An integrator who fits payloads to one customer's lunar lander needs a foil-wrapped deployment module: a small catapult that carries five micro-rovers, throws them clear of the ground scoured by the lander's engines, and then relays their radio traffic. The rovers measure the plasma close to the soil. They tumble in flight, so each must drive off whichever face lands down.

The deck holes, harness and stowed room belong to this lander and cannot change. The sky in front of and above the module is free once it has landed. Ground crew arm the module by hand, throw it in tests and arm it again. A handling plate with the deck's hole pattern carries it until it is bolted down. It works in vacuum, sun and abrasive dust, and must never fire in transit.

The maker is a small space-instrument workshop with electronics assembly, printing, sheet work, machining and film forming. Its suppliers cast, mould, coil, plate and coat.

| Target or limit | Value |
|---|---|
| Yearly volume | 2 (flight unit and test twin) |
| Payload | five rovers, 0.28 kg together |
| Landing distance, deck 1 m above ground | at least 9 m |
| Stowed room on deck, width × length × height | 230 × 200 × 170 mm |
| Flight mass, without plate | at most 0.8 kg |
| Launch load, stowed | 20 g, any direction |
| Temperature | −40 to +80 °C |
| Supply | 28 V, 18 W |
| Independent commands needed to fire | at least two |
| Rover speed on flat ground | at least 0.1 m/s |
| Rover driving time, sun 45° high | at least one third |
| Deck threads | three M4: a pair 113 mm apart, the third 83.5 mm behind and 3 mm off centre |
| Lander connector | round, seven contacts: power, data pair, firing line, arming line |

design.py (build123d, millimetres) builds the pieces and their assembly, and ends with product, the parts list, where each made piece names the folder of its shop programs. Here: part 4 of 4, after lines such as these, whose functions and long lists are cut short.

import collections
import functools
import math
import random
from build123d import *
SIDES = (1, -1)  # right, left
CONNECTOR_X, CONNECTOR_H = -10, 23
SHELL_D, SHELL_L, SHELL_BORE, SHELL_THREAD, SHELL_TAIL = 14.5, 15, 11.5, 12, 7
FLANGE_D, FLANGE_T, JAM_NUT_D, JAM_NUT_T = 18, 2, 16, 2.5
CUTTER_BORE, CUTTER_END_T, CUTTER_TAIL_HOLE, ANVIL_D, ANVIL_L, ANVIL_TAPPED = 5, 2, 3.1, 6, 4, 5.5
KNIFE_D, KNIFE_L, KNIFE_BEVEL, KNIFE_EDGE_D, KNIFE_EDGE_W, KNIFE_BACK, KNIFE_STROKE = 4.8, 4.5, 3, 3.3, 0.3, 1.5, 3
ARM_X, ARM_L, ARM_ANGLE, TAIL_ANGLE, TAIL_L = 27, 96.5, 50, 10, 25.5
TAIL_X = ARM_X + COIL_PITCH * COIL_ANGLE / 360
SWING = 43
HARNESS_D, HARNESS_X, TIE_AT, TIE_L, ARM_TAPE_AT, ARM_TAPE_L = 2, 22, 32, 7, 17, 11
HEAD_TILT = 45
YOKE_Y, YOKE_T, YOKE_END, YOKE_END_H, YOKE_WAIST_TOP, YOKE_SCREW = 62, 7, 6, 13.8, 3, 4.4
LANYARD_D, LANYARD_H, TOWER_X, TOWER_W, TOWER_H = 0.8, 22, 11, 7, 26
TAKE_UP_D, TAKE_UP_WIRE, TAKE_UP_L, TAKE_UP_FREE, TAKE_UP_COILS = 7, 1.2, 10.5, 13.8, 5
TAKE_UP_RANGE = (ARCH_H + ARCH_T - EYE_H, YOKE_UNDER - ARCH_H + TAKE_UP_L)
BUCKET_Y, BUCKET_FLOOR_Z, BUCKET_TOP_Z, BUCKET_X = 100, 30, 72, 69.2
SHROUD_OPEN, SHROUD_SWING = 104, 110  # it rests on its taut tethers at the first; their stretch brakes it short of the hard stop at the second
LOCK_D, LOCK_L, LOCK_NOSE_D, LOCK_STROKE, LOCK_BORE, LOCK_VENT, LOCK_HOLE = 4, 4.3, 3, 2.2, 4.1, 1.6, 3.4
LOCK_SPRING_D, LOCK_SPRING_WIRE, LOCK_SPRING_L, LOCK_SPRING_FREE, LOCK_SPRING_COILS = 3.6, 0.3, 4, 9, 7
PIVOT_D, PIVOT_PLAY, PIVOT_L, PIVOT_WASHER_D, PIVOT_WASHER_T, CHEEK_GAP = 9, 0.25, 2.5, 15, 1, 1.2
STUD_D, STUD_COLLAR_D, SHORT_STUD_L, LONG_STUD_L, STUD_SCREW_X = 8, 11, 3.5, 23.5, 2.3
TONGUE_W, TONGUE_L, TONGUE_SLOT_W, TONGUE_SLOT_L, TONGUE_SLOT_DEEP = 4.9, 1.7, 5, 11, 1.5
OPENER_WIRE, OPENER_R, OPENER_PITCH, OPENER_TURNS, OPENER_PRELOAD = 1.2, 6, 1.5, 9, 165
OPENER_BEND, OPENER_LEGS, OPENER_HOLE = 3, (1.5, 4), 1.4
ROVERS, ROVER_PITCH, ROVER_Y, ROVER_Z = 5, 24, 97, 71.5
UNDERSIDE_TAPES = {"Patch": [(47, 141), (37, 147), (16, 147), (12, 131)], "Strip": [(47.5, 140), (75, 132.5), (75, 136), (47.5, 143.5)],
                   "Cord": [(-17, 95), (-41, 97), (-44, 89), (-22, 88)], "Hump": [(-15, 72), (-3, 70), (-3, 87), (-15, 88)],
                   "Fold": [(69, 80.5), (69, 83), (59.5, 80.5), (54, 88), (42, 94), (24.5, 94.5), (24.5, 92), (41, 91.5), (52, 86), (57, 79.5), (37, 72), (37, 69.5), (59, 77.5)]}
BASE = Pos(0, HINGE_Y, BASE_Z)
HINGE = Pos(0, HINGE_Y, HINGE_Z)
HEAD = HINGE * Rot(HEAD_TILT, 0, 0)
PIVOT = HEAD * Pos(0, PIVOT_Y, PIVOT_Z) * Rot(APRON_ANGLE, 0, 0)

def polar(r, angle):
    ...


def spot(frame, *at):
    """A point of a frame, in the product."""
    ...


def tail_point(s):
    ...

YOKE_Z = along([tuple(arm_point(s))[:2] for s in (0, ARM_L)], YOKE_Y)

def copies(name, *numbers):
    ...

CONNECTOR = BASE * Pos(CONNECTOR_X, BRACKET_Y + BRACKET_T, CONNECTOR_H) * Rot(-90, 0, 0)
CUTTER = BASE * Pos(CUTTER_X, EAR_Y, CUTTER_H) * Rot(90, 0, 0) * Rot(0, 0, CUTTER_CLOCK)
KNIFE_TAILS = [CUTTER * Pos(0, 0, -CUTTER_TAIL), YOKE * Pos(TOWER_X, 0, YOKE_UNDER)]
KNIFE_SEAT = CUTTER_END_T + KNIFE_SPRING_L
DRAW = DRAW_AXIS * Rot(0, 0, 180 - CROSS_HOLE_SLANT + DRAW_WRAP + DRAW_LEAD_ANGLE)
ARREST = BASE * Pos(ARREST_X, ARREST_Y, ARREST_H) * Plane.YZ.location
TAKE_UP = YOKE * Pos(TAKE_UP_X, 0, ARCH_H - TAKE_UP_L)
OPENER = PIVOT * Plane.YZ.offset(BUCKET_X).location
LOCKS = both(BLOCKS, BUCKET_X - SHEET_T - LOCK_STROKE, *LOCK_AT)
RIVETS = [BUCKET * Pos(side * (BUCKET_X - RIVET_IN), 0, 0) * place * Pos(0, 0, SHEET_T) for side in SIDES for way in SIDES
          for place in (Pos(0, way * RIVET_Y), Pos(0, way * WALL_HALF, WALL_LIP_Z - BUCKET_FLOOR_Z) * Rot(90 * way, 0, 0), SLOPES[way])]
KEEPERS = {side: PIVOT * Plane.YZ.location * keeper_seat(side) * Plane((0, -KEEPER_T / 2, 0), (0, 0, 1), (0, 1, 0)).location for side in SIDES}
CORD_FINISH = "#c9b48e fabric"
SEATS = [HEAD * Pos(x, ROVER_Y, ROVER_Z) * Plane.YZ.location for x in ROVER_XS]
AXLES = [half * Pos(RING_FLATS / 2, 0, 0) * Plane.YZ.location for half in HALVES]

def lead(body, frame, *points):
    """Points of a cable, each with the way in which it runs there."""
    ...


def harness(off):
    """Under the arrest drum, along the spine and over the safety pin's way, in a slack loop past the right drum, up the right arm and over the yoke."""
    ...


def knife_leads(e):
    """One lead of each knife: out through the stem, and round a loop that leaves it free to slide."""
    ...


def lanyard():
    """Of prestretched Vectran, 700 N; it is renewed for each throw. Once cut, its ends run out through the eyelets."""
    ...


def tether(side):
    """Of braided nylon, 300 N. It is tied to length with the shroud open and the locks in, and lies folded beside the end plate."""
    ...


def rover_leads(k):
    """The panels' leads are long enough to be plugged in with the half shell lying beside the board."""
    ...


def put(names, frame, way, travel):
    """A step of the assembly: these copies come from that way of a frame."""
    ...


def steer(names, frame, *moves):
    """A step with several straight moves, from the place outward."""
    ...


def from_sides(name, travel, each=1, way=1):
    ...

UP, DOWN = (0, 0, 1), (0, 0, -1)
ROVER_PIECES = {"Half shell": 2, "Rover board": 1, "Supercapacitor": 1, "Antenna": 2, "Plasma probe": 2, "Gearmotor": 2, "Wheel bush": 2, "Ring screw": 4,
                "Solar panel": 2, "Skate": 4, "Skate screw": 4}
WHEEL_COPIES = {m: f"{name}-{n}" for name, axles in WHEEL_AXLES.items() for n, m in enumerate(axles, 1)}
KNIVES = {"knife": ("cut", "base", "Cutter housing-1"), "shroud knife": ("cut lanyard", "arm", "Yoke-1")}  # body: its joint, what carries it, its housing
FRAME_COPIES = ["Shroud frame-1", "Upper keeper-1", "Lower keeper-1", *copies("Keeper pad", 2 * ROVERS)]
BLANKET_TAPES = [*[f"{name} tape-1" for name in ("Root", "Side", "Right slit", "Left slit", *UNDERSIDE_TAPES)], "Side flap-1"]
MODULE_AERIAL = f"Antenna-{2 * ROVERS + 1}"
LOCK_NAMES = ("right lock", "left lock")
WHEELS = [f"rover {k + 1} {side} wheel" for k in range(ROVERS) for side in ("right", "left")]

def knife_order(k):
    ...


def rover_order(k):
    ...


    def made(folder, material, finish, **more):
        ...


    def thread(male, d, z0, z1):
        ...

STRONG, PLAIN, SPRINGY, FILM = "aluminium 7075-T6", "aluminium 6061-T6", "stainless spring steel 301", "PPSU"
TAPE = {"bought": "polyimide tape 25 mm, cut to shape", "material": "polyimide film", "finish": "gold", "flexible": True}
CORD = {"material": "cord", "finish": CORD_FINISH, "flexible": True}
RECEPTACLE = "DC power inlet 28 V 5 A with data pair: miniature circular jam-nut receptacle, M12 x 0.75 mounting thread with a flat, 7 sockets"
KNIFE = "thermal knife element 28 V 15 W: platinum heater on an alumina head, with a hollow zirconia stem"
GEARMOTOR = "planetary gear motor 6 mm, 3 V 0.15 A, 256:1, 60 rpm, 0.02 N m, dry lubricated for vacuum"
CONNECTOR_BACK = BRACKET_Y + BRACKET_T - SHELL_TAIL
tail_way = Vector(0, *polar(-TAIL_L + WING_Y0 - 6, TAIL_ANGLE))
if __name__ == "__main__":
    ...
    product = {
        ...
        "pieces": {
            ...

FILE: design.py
            "Foot spacer": made("foot_spacer", "phenolic laminate", "#2a2118 plastic"),
            "Foot washer": made("foot_washer", "phenolic laminate", "#a8893c plastic"),
            "Base": made("base", STRONG, "gold"),
            "Connector bracket": made("connector_bracket", STRONG, "gold"),
            "Cutter housing": made("cutter_housing", STRONG, "aluminium"),
            "Knife spring": made("knife_spring", "stainless steel 304", "stainless steel"),
            "Draw tube": made("draw_tube", STRONG, "#3a342c aluminium"),
            "Arrest drum": made("arrest_drum", STRONG, "gold"),
            "Arrest anchor": made("arrest_anchor", STRONG, "gold"),
            "Brake washer": made("brake_washer", "phenolic laminate", "#6b4a22 plastic"),
            "Lanyard bolt": made("lanyard_bolt", STRONG, "aluminium"),
            "Lanyard spring": made("lanyard_spring", SPRINGY, "stainless steel"),
            "Connector hood": made("connector_hood", FILM, "#d4a434 aluminium", flexible=True),
            "Spine cover": made("spine_cover", FILM, "polished aluminium", flexible=True),
            "Cross wrap": made("cross_wrap", FILM, "#d4a434 aluminium", flexible=True),
            "Thrust washer": made("thrust_washer", "PTFE", "white plastic"),
            "Drum": made("drum", STRONG, "gold"),
            "Drum bush": made("drum_bush", "PTFE", "white plastic"),
            "Axle": made("axle", "titanium grade 2", "titanium"),
            "Drum film": made("drum_film", "PET", "chrome", flexible=True),
            # Oil-tempered SiCr wire (EN 10270-2, 1860 MPa), stress relieved, and preset by the coiler beyond what cord and launch put on it
            "Throwing spring": made("throwing_spring", "spring steel", "nickel", flexible=True),
            "Right rail": made("right_rail", STRONG, "gold"),
            "Left rail": made("left_rail", STRONG, "gold"),
            "Yoke": made("yoke", STRONG, "gold"),
            "Stub": made("stub", STRONG, "aluminium"),
            "Stub pad": made("stub_pad", "rubber FKM", "black rubber"),
            "Bucket": made("bucket", STRONG, "aluminium"),
            "End plate": made("end_plate", STRONG, "aluminium"),
            "Upper guide": made("upper_guide", "acetal (POM)", "white plastic"),
            "Lower guide": made("lower_guide", "acetal (POM)", "white plastic"),
            "Short ramp": made("short_ramp", "acetal (POM)", "white plastic"),
            "Module board": made("module_board", "FR4", "green"),
            "Blanket standoff": made("blanket_standoff", "foam", "#d8b860 foam"),
            "Blanket": made("blanket", FILM, "polished aluminium", flexible=True),
            "Right pivot block": made("right_block", STRONG, "aluminium"),
            "Left pivot block": made("left_block", STRONG, "aluminium"),
            "Lock pin": made("lock_pin", "stainless steel 420", "stainless steel"),
            "Lock spring": made("lock_spring", "stainless steel 304", "stainless steel"),
            "Pivot washer": made("pivot_washer", "PTFE", "white plastic"),
            "Spring stud": made("spring_stud", STRONG, "grey aluminium"),
            "Pivot stud": made("pivot_stud", STRONG, "grey aluminium"),
            "Shroud spring": made("shroud_spring", SPRINGY, "stainless steel", flexible=True),
            "Fitting": made("fitting", PLAIN, "#14100c paint"),
            "Shroud frame": made("shroud_frame", STRONG, "aluminium"),
            "Upper keeper": made("upper_keeper", STRONG, "aluminium"),
            "Lower keeper": made("lower_keeper", STRONG, "aluminium"),
            "Keeper pad": made("keeper_pad", "silicone", "#b5533c rubber"),
            "Shroud": made("shroud", FILM, "polished aluminium", flexible=True),
            "Half shell": made("half_shell", STRONG, "aluminium"),
            "Rover board": made("rover_board", "FR4", "green"),
            "Skate": made("skate", SPRINGY, "stainless steel", flexible=True),
            "Wheel bush": made("wheel_bush", "phenolic laminate", "#6b4a22 plastic"),
            "Wheel": made("wheel", STRONG, "grey aluminium"),
            "Long wheel": made("long_wheel", STRONG, "grey aluminium"),
            # Every screw and nut that flies is locked with epoxy; undrawn
            **{name: {"bought": size, "finish": "stainless steel"} for name, size in {
                "Deck screw": "ISO4762 M4x16", "Flight screw": "ISO4762 M4x16", "Bracket screw": "ISO4762 M2.5x14", "Tail screw": "ISO4026 M3x3",
                "Cutter nut": "ISO4035 M8x0.75", "Axle nut": "ISO4032 M4", "Yoke screw": "ISO4762 M2.5x10", "Stub screw": "ISO4762 M2.5x8",
                "Bucket screw": "ISO7380 M2.5x5", "Board screw": "ISO7045 M2x6", "Board nut": "ISO4032 M2", "Stop screw": "ISO4762 M2x3",
                "Block screw": "ISO4762 M2x3", "Pivot screw": "ISO10642 M2x6", "Fitting screw": "ISO7380 M3x6", "Ring screw": "ISO4762 M2x8",
                "Skate screw": "ISO4762 M2x4", "Hub set screw": "ISO4026 M2x2.5", "Anvil screw": "ISO4026 M6x4", "Draw nut": "ISO4035 M5x0.5",
                "Adjuster nut": "ISO4032 M4", "Disc washer": "ISO7089 M5", "Lanyard nut": "ISO10511 M3", "Knife clip": "DIN6799 2.3"}.items()},
            **{name: {**TAPE, "grams": grams} for name, grams in {
                "Drum tape": 0.1, "Stub cuff": 0.2, "Fitting collar": 0.3, "Root tape": 0.2, "Patch tape": 0.1, "Hem tape": 0.3, "Dart tape": 0.1, "Corner tape": 0.2,
                "Seam tape": 0.1, "Hood tape": 0.05, "Harness tie": 0.05, "Strip tape": 0.02, "Cord tape": 0.03, "Hump tape": 0.03, "Side tape": 0.03,
                "Stub band": 0.1, "Arm tape": 0.02, "Right spine tape": 0.03, "Left spine tape": 0.03}.items()},
            **{name: {**TAPE, "bought": "aluminised polyimide tape 25 mm", "finish": "chrome", "grams": 0.2} for name in ("Right slit tape", "Left slit tape", "Stub sleeve", "Stub boot", "Side flap")},
            **{name: {**TAPE, "bought": "aluminised polyimide tape 25 mm", "finish": "chrome", "grams": 0.03} for name in ("Fold tape", "Crown tape", "Cutter boot", "Stub skirt")},
            "Rivet": {"bought": "RIVET 2x1", "material": "aluminium", "finish": "aluminium"},
            "Magnet": {"bought": "MAGNET 4x3"},
            "Board spacer": {"bought": "round spacer M2 x 3, bore 2.2, outside 4, nylon", "material": "PA6", "finish": "white plastic", "grams": 0.03},
            "Hex key": {"bought": "hexagon key 3 mm, ISO 2936", "material": "steel", "finish": "blackened steel", "grams": 5},
            "Connector shell": {"bought": RECEPTACLE, "material": "aluminium", "finish": "nickel", "grams": 3.6, "threads": [thread(True, SHELL_THREAD, -SHELL_TAIL, 0)]},
            "Connector insert": {"bought": RECEPTACLE, "material": "PPS-GF40", "finish": "black plastic", "grams": 3},
            "Connector nut": {"bought": "jam nut M12 x 0.75 of the receptacle", "material": "aluminium", "finish": "nickel", "grams": 0.6, "threads": [thread(False, SHELL_THREAD, 0, JAM_NUT_T)]},
            "Hot knife": {"bought": KNIFE, "material": "ceramic", "finish": "white ceramic", "grams": 0.25},
            "Knife stem": {"bought": KNIFE, "material": "ceramic", "finish": "white ceramic", "grams": 0.9},
            "Disc spring": {"bought": "disc spring DIN 2093 A, 10 x 5.2 x 0.5, 325 N", "material": SPRINGY, "finish": "stainless steel", "grams": 0.22, "flexible": True},
            "Lanyard washer": {"bought": "large washer ISO 7093, 3.2 x 9 x 0.8", "material": "stainless steel", "finish": "stainless steel", "grams": 0.35},
            "Lanyard eyelet": {"bought": "polished ceramic thread-guide eyelet, bore 1.8, neck 3, flange 5", "material": "ceramic", "finish": "white ceramic", "grams": 0.1},
            "Arrest cord": {**CORD, "bought": "braided Vectran cord 1.5 mm, 2 kN, prestretched", "grams": 0.3},
            "Hold-down cord": {**CORD, "bought": "braided Vectran cord 1.5 mm, 2 kN, prestretched, with a spliced eye", "grams": 0.3},
            "Antenna": {"bought": "helical stub antenna 915 MHz, 4 x 12.5, sleeved, with solder pin", "material": "copper", "finish": "#b07a1e plastic", "grams": 0.3},
            "Plasma probe": {"bought": "gold-plated terminal pin 1.6 x 8.5", "material": "brass", "finish": "gold", "grams": 0.15},
            "Supercapacitor": {"bought": "prismatic supercapacitor 0.6 F 5.5 V, 28 x 17 x 3", "material": "aluminium", "finish": "aluminium", "grams": 1.8},
            "Solar panel": {"bought": "solar panel 5 V 1 W, triple-junction cells on film, 62 mm octagon", "material": "glass", "finish": "#141c3c plastic", "grams": 4},
            "Gearmotor": {"bought": GEARMOTOR, "material": "steel", "finish": "nickel", "grams": 3.7},
            "Gearmotor shaft": {"bought": GEARMOTOR, "material": "steel", "finish": "stainless steel", "grams": 0.3},
        },
        "bodies": {
            "base": ["Plate-1", "Base-1"],
            # The coils drag the drums round by part of the swing only, and the spring's tails stay with the base
            "arm": [MODULE_AERIAL, "Knife spring-2", "Arrest cord-1", "Hold-down cord-1", *BLANKET_TAPES] + [copy for name, count in {
                "Throwing spring": 1, "Right rail": 1, "Left rail": 1, "Yoke": 1, "Yoke screw": 4, "Stub": 2, "Stub screw": 4, "Stub pad": 2, "Bucket": 1,
                "Stub band": 2, "Stub sleeve": 2, "Stub cuff": 2, "Stub boot": 2, "Fitting collar": 1, "Drum": 2, "Drum bush": 2, "Drum film": 2, "Drum tape": 2,
                "Harness tie": 1, "Arm tape": 1, "Stub skirt": 2, "Short ramp": ROVERS, "Lanyard spring": 1, "Lanyard eyelet": 2,
                "End plate": 2, "Rivet": len(RIVETS), "Upper guide": 1, "Lower guide": 1, "Bucket screw": 6, "Module board": 1, "Board spacer": 4, "Board screw": 4,
                "Board nut": 4, "Blanket standoff": 4, "Blanket": 1, "Right pivot block": 1, "Left pivot block": 1, "Stop screw": 2, "Block screw": 2,
                "Lock spring": 2, "Pivot washer": 2, "Pivot screw": 4, "Spring stud": 1, "Pivot stud": 1, "Shroud spring": 1, "Fitting": 1, "Fitting screw": 1,
            }.items() for copy in copies(name, count)],
            **{body: [f"{name}-{k}" for name in ("Hot knife", "Knife stem", "Knife clip")] for k, body in enumerate(KNIVES, 1)},
            "take-up": ["Lanyard bolt-1", "Lanyard washer-1", "Lanyard nut-1"],
            "shroud": [*FRAME_COPIES, "Shroud-1", "Hem tape-1", "Dart tape-1", "Corner tape-1", "Seam tape-1"],
            **{body: [f"Lock pin-{k}"] for k, body in enumerate(LOCK_NAMES, 1)},
            **{f"rover {k + 1}": [f"{name}-{k * count + n + 1}" for name, count in ROVER_PIECES.items() for n in range(count)] for k in range(ROVERS)},
            **{body: [f"Gearmotor shaft-{m + 1}", f"Hub set screw-{m + 1}", WHEEL_COPIES[m]] for m, body in enumerate(WHEELS)},
        },
        "joins": [
            ["Magnet-1", "Connector bracket-1", "glue"],
            ["Fitting collar-1", "Fitting-1", "glue"],
            *[[f"{name} tape-1", "Connector hood-1", "glue"] for name in ("Hood", "Crown")],
            *[[f"{name}-1", "Throwing spring-1", "glue"] for name in ("Harness tie", "Arm tape")],
            *[[f"{name} keeper-1", "Shroud frame-1", "glue"] for name in ("Upper", "Lower")],
            *[[f"{name}-1", "Base-1", "glue"] for name in ("Connector hood", "Spine cover", "Cross wrap", "Cutter boot")],
            *[[f"{name} spine tape-1", "Spine cover-1", "glue"] for name in ("Right", "Left")],
            *[[f"Keeper pad-{m + 1}", f"{('Upper', 'Lower')[m // ROVERS]} keeper-1", "glue"] for m in range(2 * ROVERS)],
            *[[f"{a}-{k}", f"{b}-{k}", how] for k in (1, 2) for a, b, how in (
                ("Drum bush", "Drum", "press"), ("Drum film", "Drum", "glue"), ("Drum tape", "Drum", "glue"),
                ("Lanyard eyelet", "End plate", "glue"), ("Stub skirt", "Stub boot", "glue"),
                *[(name, "Stub", "glue") for name in ("Stub pad", "Stub band", "Stub sleeve", "Stub cuff", "Stub boot")])],
            *[["Throwing spring-1", f"{name}-1", "clamp"] for name in ("Right rail", "Left rail")],
            *[[standoff, f"{name}-1", "glue"] for standoff in copies("Blanket standoff", 4) for name in ("Bucket", "Blanket")],  # transfer tape: the blanket peels back for the board
            *[[tape, "Blanket-1", "glue"] for tape in BLANKET_TAPES],
            *[[f"{name}-1", "Shroud-1", "glue"] for name in ("Shroud frame", "Hem tape", "Dart tape", "Corner tape", "Seam tape")],
            *[[f"Supercapacitor-{k + 1}", f"Rover board-{k + 1}", "glue"] for k in range(ROVERS)],
            *[[f"{a}-{m + 1}", f"{b}-{m + 1}", how] for m in range(2 * ROVERS) for a, b, how in (
                ("Solar panel", "Half shell", "glue"), ("Gearmotor", "Half shell", "glue"), ("Wheel bush", "Half shell", "glue"), ("Antenna", "Half shell", "glue"))],
            *[[f"{name}-{m + 1}", f"Rover board-{m // 2 + 1}", "solder"] for m in range(2 * ROVERS) for name in ("Antenna", "Plasma probe")],
            [MODULE_AERIAL, "Module board-1", "solder"],
        ],
        "joints": [
            {"name": "catapult", "type": "hinge", "on": "base", "moves": "arm", "at": HINGE.position, "axis": [-1, 0, 0], "range": [0, SWING], "flexes": "Throwing spring-1",
             "holds_by": ["Hold-down cord-1", "Draw tube-1"]},
            {"name": "shroud", "type": "hinge", "on": "arm", "moves": "shroud", "at": PIVOT.position, "axis": [-1, 0, 0], "range": [0, SHROUD_SWING]},
            *[{"name": joint, "type": "slide", "on": on, "moves": body, "at": tail.position, "axis": tail.z_axis.direction, "range": [-KNIFE_BACK, KNIFE_STROKE]}
              for (body, (joint, on, _)), tail in zip(KNIVES.items(), KNIFE_TAILS)],
            {"name": "take-up", "type": "slide", "on": "arm", "moves": "take-up", "at": TAKE_UP.position, "axis": TAKE_UP.z_axis.direction, "range": TAKE_UP_RANGE, "holds_by": "load"},
            *[{"name": body, "type": "slide", "on": "arm", "moves": body, "at": place.position, "axis": [side, 0, 0], "range": [0, LOCK_STROKE], "after": {"shroud": SHROUD_OPEN}}
              for body, place, side in zip(LOCK_NAMES, LOCKS, SIDES)],
            # The keepers hold the rovers until the shroud opens. Each then tips over its ramp's nose and flies off freely
            *[{"name": f"launch {k + 1}", "type": "slide", "on": "arm", "moves": f"rover {k + 1}", "at": seat.position, "axis": [0, *polar(1, HEAD_TILT + 90)],
               "range": [0, 240], "comes_out": True, "holds_by": "load", "after": {"shroud": SHROUD_OPEN}} for k, seat in enumerate(SEATS)],
            *[{"name": body, "type": "hinge", "on": f"rover {m // 2 + 1}", "moves": body, "at": AXLES[m].position, "axis": [0, *polar(1, HEAD_TILT)]} for m, body in enumerate(WHEELS)],
        ],
        "stops": [
            {"joint": "catapult", "at": SWING, "between": ["Stub pad-1", "Plate-1"]},
            *[{"joint": joint, "at": at, "between": [f"{name}-{k}", housing]} for k, (joint, _, housing) in enumerate(KNIVES.values(), 1)
              for at, name in ((-KNIFE_BACK, "Knife stem"), (KNIFE_STROKE, "Knife clip"))],
            *[{"joint": "take-up", "at": at, "between": [f"Lanyard {name}-1", "Yoke-1"]} for at, name in zip(TAKE_UP_RANGE, ("bolt", "washer"))],
            *[{"joint": joint, "at": LOCK_STROKE, "between": [f"Lock pin-{k}", f"End plate-{k}"]} for k, joint in enumerate(LOCK_NAMES, 1)],
            *[{"joint": "shroud", "at": at, "between": ["Shroud frame-1", "Stop screw-1"]} for at in (0, SHROUD_SWING)],
            *[{"joint": f"launch {k + 1}", "at": 0, "between": [f"Half shell-{2 * k + 1}", "Lower guide-1"]} for k in range(ROVERS)],
        ],
        "followers": [{"joint": joint, "between": [f"Lock pin-{k}", "Shroud frame-1"], "toward": 1} for k, joint in enumerate(LOCK_NAMES, 1)],
        "slings": [["Arrest cord-1", "base", "arm"], ["Hold-down cord-1", "base", "arm"]],
        "bends": [["Hold-down cord-1", "Hot knife-1"]],  # the cord melts through, and is renewed for each throw
        "springs": [
            {"copy": "Throwing spring-1", "from": ["base", spot(HINGE, TAIL_X, *tuple(tail_point(TAIL_L))[:2])], "to": ["arm", spot(HEAD, ARM_X, YOKE_Y, YOKE_Z)]},
            *[{"copy": f"Knife spring-{k}", "from": [KNIVES[body][1], spot(tail, 0, 0, CUTTER_END_T)], "to": [body, spot(tail, 0, 0, KNIFE_SEAT)]}
              for k, (body, tail) in enumerate(zip(KNIVES, KNIFE_TAILS), 1)],
            {"copy": "Lanyard spring-1", "from": ["arm", spot(TAKE_UP, 0, 0, TAKE_UP_L)], "to": ["take-up", TAKE_UP.position]},
            {"copy": "Shroud spring-1", "from": ["arm", spot(OPENER, OPENER_R, -OPENER_BEND, LONG_STUD_L - TONGUE_SLOT_DEEP + OPENER_LEGS[1])],
             "to": ["shroud", spot(OPENER, OPENER_R, OPENER_BEND, PIVOT_WASHER_T)]},
            *[{"copy": f"Lock spring-{k + 1}", "from": ["arm", spot(place, 0, 0, -LOCK_L - LOCK_SPRING_L)], "to": [LOCK_NAMES[k], spot(place, 0, 0, -LOCK_L)]}
              for k, place in enumerate(LOCKS)],
        ],
        "drives": [{"joint": body, "by": [f"Gearmotor-{m + 1}", f"Gearmotor shaft-{m + 1}"], "rated": 0.02, "peak": 0.035, "speed": 360} for m, body in enumerate(WHEELS)],
        "tools": [{"on": "Bucket-1", "at": spot(HEAD, 0, BUCKET_Y, ROVER_Z), "payload_kg": 0.28}],
        # From the lander: 28 V at 0.1 A, a firing line of 28 V that is dead until it has landed, an arming line and an RS-485 pair: connector, harness, J1 of the module board.
        # 3.3 V, 0.2 A from the board's step-down converter, behind the 0.5 A fuse F1: controller, memory, radio, line driver, magnetic switch and both thermometers.
        # Hot knives, 0.54 A when cold and one at a time, on the firing line behind the 1 A fuse F2: two glass-braided leads each, to J1 (hold-down cord) and J2 (lanyard).
        # In series with each lie the arm switch Q1, which only the arming line closes, for 33 s, and the controller's trigger switch Q3 or Q4; all rest open.
        # A knife reaches 400 C in about 20 s from -40 C, and is held there by its resistance. The magnetic switch tells when the arm has left.
        # Each rover: 5 V, 0.2 A at most from the sunlit panel (J1, J2) through a diode into the supercapacitor (J5), which gives the peaks; 3.3 V from a regulator.
        # At 5.05 V in the store a comparator shorts both panels, which ends the charge.
        # The controller reads the store's voltage, and drives or sends in bursts: 4 s of driving in every 10 with the sun 45 degrees high.
        # Wheel motors, 0.15 A each: a bridge of four transistors each (J3, J4) on the 3.3 V rail, pulsed to 3 V, with a shunt that gives the torque.
        "cables": [
            {"d": HARNESS_D, "finish": "#d9cdb4 plastic", "through": lead("base", BASE, (CONNECTOR_X, CONNECTOR_BACK, CONNECTOR_H), (CONNECTOR_X - 0.5, CONNECTOR_BACK - 2.5, CONNECTOR_H - 0.7),
                                                                   (-11.5, 85.5, 19), (-12.3, 83.5, 13.5)) + harness(0)},
            *[{"d": 0.7, "finish": colour, "through": run} for e, colour in ((-0.45, "#d9cdb4 fabric"), (0.45, "#c9a23a fabric")) for run in knife_leads(e)],
            {"d": LANYARD_D, "finish": CORD_FINISH, "through": lanyard()},
            *[{"d": 1, "finish": "white fabric", "through": tether(side)} for side in SIDES],
            *[cable for k in range(ROVERS) for cable in rover_leads(k)],
        ],
        "order": [
            {"put": ["Plate-1"]},
            put(copies("Foot spacer", 3), BASE, UP, 10),
            {"group": "cutter", "steps": [{"put": ["Cutter housing-1"]}, *knife_order(1), put("Anvil screw-1", CUTTER, UP, 30)]},
            {"group": "socket", "steps": [{"put": ["Connector bracket-1"]}, put("Magnet-1", BASE, UP, 8),
                                          put(["Connector shell-1", "Connector insert-1"], CONNECTOR, UP, 12), put("Connector nut-1", CONNECTOR, DOWN, 10)]},
            {"group": "base", "steps": [{"put": ["Base-1"]}, put("@cutter", CUTTER, UP, 22), put("Cutter nut-1", CUTTER, DOWN, 28),
                                        put("@socket", BASE, UP, 25), put(copies("Bracket screw", 2), BASE, DOWN, 20),
                                        put("Draw tube-1", DRAW, UP, 40), put("Draw nut-1", DRAW, DOWN, 10),
                                        {"group": "brake", "steps": [{"put": ["Arrest anchor-1"]},
                                                                     *[put(copy, ARREST, DOWN, 25) for copy in ("Brake washer-2", "Arrest drum-1", "Brake washer-1")]]},
                                        steer(["@brake"], BASE, (11.6, 0, 0), (0, 0, 25)),
                                        *[put(copy, ARREST, DOWN, 12) for copy in ("Disc washer-1", *copies("Disc spring", 2), "Disc washer-2", "Adjuster nut-1")]]},
            put("@base", BASE, UP, 20), put(copies("Foot washer", 3), BASE, UP, 40), put("Clamp tab-1", BASE, UP, 45), put(copies("Deck screw", 3), BASE, UP, 50),
            {"group": "bucket", "steps": [
                {"put": ["Bucket-1"]}, steer(copies("Short ramp", ROVERS), HEAD, (0, -3, 0), (0, 0, 50)),
                put(["Upper guide-1", "Lower guide-1"], HEAD, UP, 50), *from_sides("End plate", 15), *from_sides("Lanyard eyelet", 6),
                *[put(f"Rivet-{k + 1}", place, DOWN, 6) for k, place in enumerate(RIVETS)],
                *[step for k, (name, side) in enumerate(zip(("Right", "Left"), SIDES), 1) for step in (
                    {"group": f"lock {k}", "steps": [{"put": [f"{name} pivot block-1"]}, *[put(f"Lock {part}-{k}", HEAD, (side, 0, 0), 15) for part in ("spring", "pin")]]},
                    steer([f"@lock {k}"], HEAD, (-4 * side, 0, 0), (0, 0, 45)))],
                *from_sides("Stop screw", 8), *from_sides("Block screw", 8),
                put(copies("Board screw", 4), HEAD, UP, 55), put(copies("Board spacer", 4), HEAD, DOWN, 10),
                {"group": "board", "steps": [{"put": ["Module board-1"]}, put(MODULE_AERIAL, HEAD, DOWN, 10)]}, put("@board", HEAD, DOWN, 10),
                put(copies("Board nut", 4), HEAD, DOWN, 10)]},
            {"group": "head", "steps": [
                {"put": ["Throwing spring-1"]}, put("Right rail-1", HEAD, (1, 0, 0), 15), put("Left rail-1", HEAD, (-1, 0, 0), 15),
                {"group": "yoke", "steps": [{"put": ["Yoke-1"]}, *knife_order(2), put("Lanyard bolt-1", HEAD, UP, 35),
                                            *[put(f"Lanyard {name}-1", HEAD, DOWN, 20) for name in ("spring", "washer", "nut")]]}, put("@yoke", HEAD, UP, 30),
                *from_sides("Yoke screw", 20, 2), put("@bucket", HEAD, UP, 25),
                put(copies("Bucket screw", 1, 4), HEAD, UP, 55), steer(copies("Bucket screw", 2, 5), HEAD, (0, -4, 4), (0, 0, 60)),
                steer(copies("Bucket screw", 3, 6), HEAD, (0, 4, 4), (0, 0, 60)),
                {"group": "frame", "steps": [{"put": ["Shroud frame-1"]}, *[steer([f"{name} keeper-1"], KEEPERS[side], (0, -7, 0), (0, 0, 30 * side))
                                                                            for name, side in (("Upper", 1), ("Lower", -1))],
                                             *[put(copies("Keeper pad", 2 * ROVERS)[k * ROVERS:(k + 1) * ROVERS], KEEPERS[side], (0, -1, 0), 10) for k, side in enumerate(SIDES)]]},
                put("@frame", HEAD, UP, 50), put(copies("Pivot washer", 2), HEAD, (0, 1, 0), 20),
                put("Pivot stud-1", HEAD, (-1, 0, 0), 8), *[steer([copy], HEAD, (8, 0, 0), (0, 0, 45)) for copy in copies("Pivot screw", 3, 4)],
                put(copies("Blanket standoff", 4), HEAD, DOWN, 25), put("Blanket-1", HEAD, DOWN, 100),
                put("Spring stud-1", OPENER, UP, 12), *[steer([copy], HEAD, (-8, 0, 0), (0, 0, 45)) for copy in copies("Pivot screw", 1, 2)],
                put("Root tape-1", HEAD, (1, 0.3, 0), 25),
                *[put(f"{name}-1", OPENER, UP, 30) for name in ("Shroud spring", "Fitting", "Fitting screw")], {"put": ["Fitting collar-1"], "in_place": "wound"},
                put([f"{name} tape-1" for name in UNDERSIDE_TAPES], HEAD, DOWN, 20), put(["Side tape-1", "Side flap-1"], HEAD, (1, 0, 0), 20),
                put(["Right slit tape-1", "Left slit tape-1"], HEAD, (0, -1, 0), 10),
                *from_sides("Stub", 55), *from_sides("Stub screw", 65, 2),
                *[{"put": copies(name, 2), "in_place": "wound"} for name in ("Stub band", "Stub sleeve", "Stub cuff", "Stub boot")], put(copies("Stub pad", 2), HEAD, DOWN, 10),
                *from_sides("Stub skirt", 55),
                *[step for k, side in enumerate(SIDES, 1) for step in (
                    {"group": f"drum {k}", "steps": [{"put": [f"Drum-{k}"]}, put(f"Drum bush-{k}", BASE, (side, 0, 0), 20)]}, put(f"@drum {k}", BASE, (side, 0, 0), 20))]]},
            *[put(f"{name}-1", BASE, UP, 40) for name in ("Spine cover", "Connector hood", "Hood tape", "Crown tape")],
            put(["Right spine tape-1", "Left spine tape-1"], BASE, UP, 40),
            # The spring goes in relaxed, with the head further forward by its preload, and is wound back to fit the arrest cord
            {"put": ["@head"], "path": [tail_way, [0, -70, 50]]},
            *[steer([f"Tail screw-{k}"], BASE, (0, 0, 5), (30 * side, 0, 0)) for k, side in enumerate(SIDES, 1)], put(copies("Thrust washer", 2), BASE, (0, -1, 0), 40),
            *from_sides("Axle", 60), *from_sides("Axle nut", 7, way=-1),
            *[steer([f"{name}-{k}"], BASE, (side, 0, 0), (0, -40, 20)) for name in ("Drum film", "Drum tape") for k, side in enumerate(SIDES, 1)],
            put("Cross wrap-1", BASE, (0, -1, 0), 40), {"put": ["Harness tie-1", "Arm tape-1"], "in_place": "wound"},
            *[{"put": [f"{name} cord-1"], "in_place": "threaded"} for name in ("Arrest", "Hold-down")], put("Cutter boot-1", BASE, (0, 1, 0), 20),
            *[step for k in range(ROVERS) for step in rover_order(k)],
            put("Shroud-1", HEAD, UP, 70), *[put(f"{name} tape-1", HEAD, UP, 70) for name in ("Hem", "Dart", "Corner", "Seam")],
            put([*copies("Flight screw", 3), "Hex key-1"], BASE, UP, 20),
        ],
        "show": [  # the arm is cocked by hand. One knife parts the lanyard, the shroud opens and locks, then the other parts the hold-down cord; the wheels start on the ground
            {"move": {"catapult": SWING}, "seconds": 1.6},
            {"move": {"cut lanyard": KNIFE_STROKE}, "seconds": 0.2},
            {"move": {"take-up": TAKE_UP_RANGE[0], "shroud": SHROUD_OPEN}, "seconds": 0.6},
            {"move": {"cut": KNIFE_STROKE}, "seconds": 0.3},
            {"move": {"catapult": 0}, "seconds": 0.3},
            {"move": {f"launch {k + 1}": far for k, far in enumerate((170, 110, 200, 140, 95))}, "seconds": 1},
            {"move": {body: 720 for body in WHEELS}, "seconds": 2, "steady": True},
        ],
        "beside": [*copies("Flight screw", 3), "Hex key-1"],
        "spec": {"grams": 1200, "volts": 28, "watts": 18,
                 # A stem's temperature is that of the spring's seat, after the timer's whole 33 s from 20 C
                 "hot": {**dict.fromkeys(copies("Hot knife", 2), 400), **dict.fromkeys(copies("Knife stem", 2), 210)}},
    }
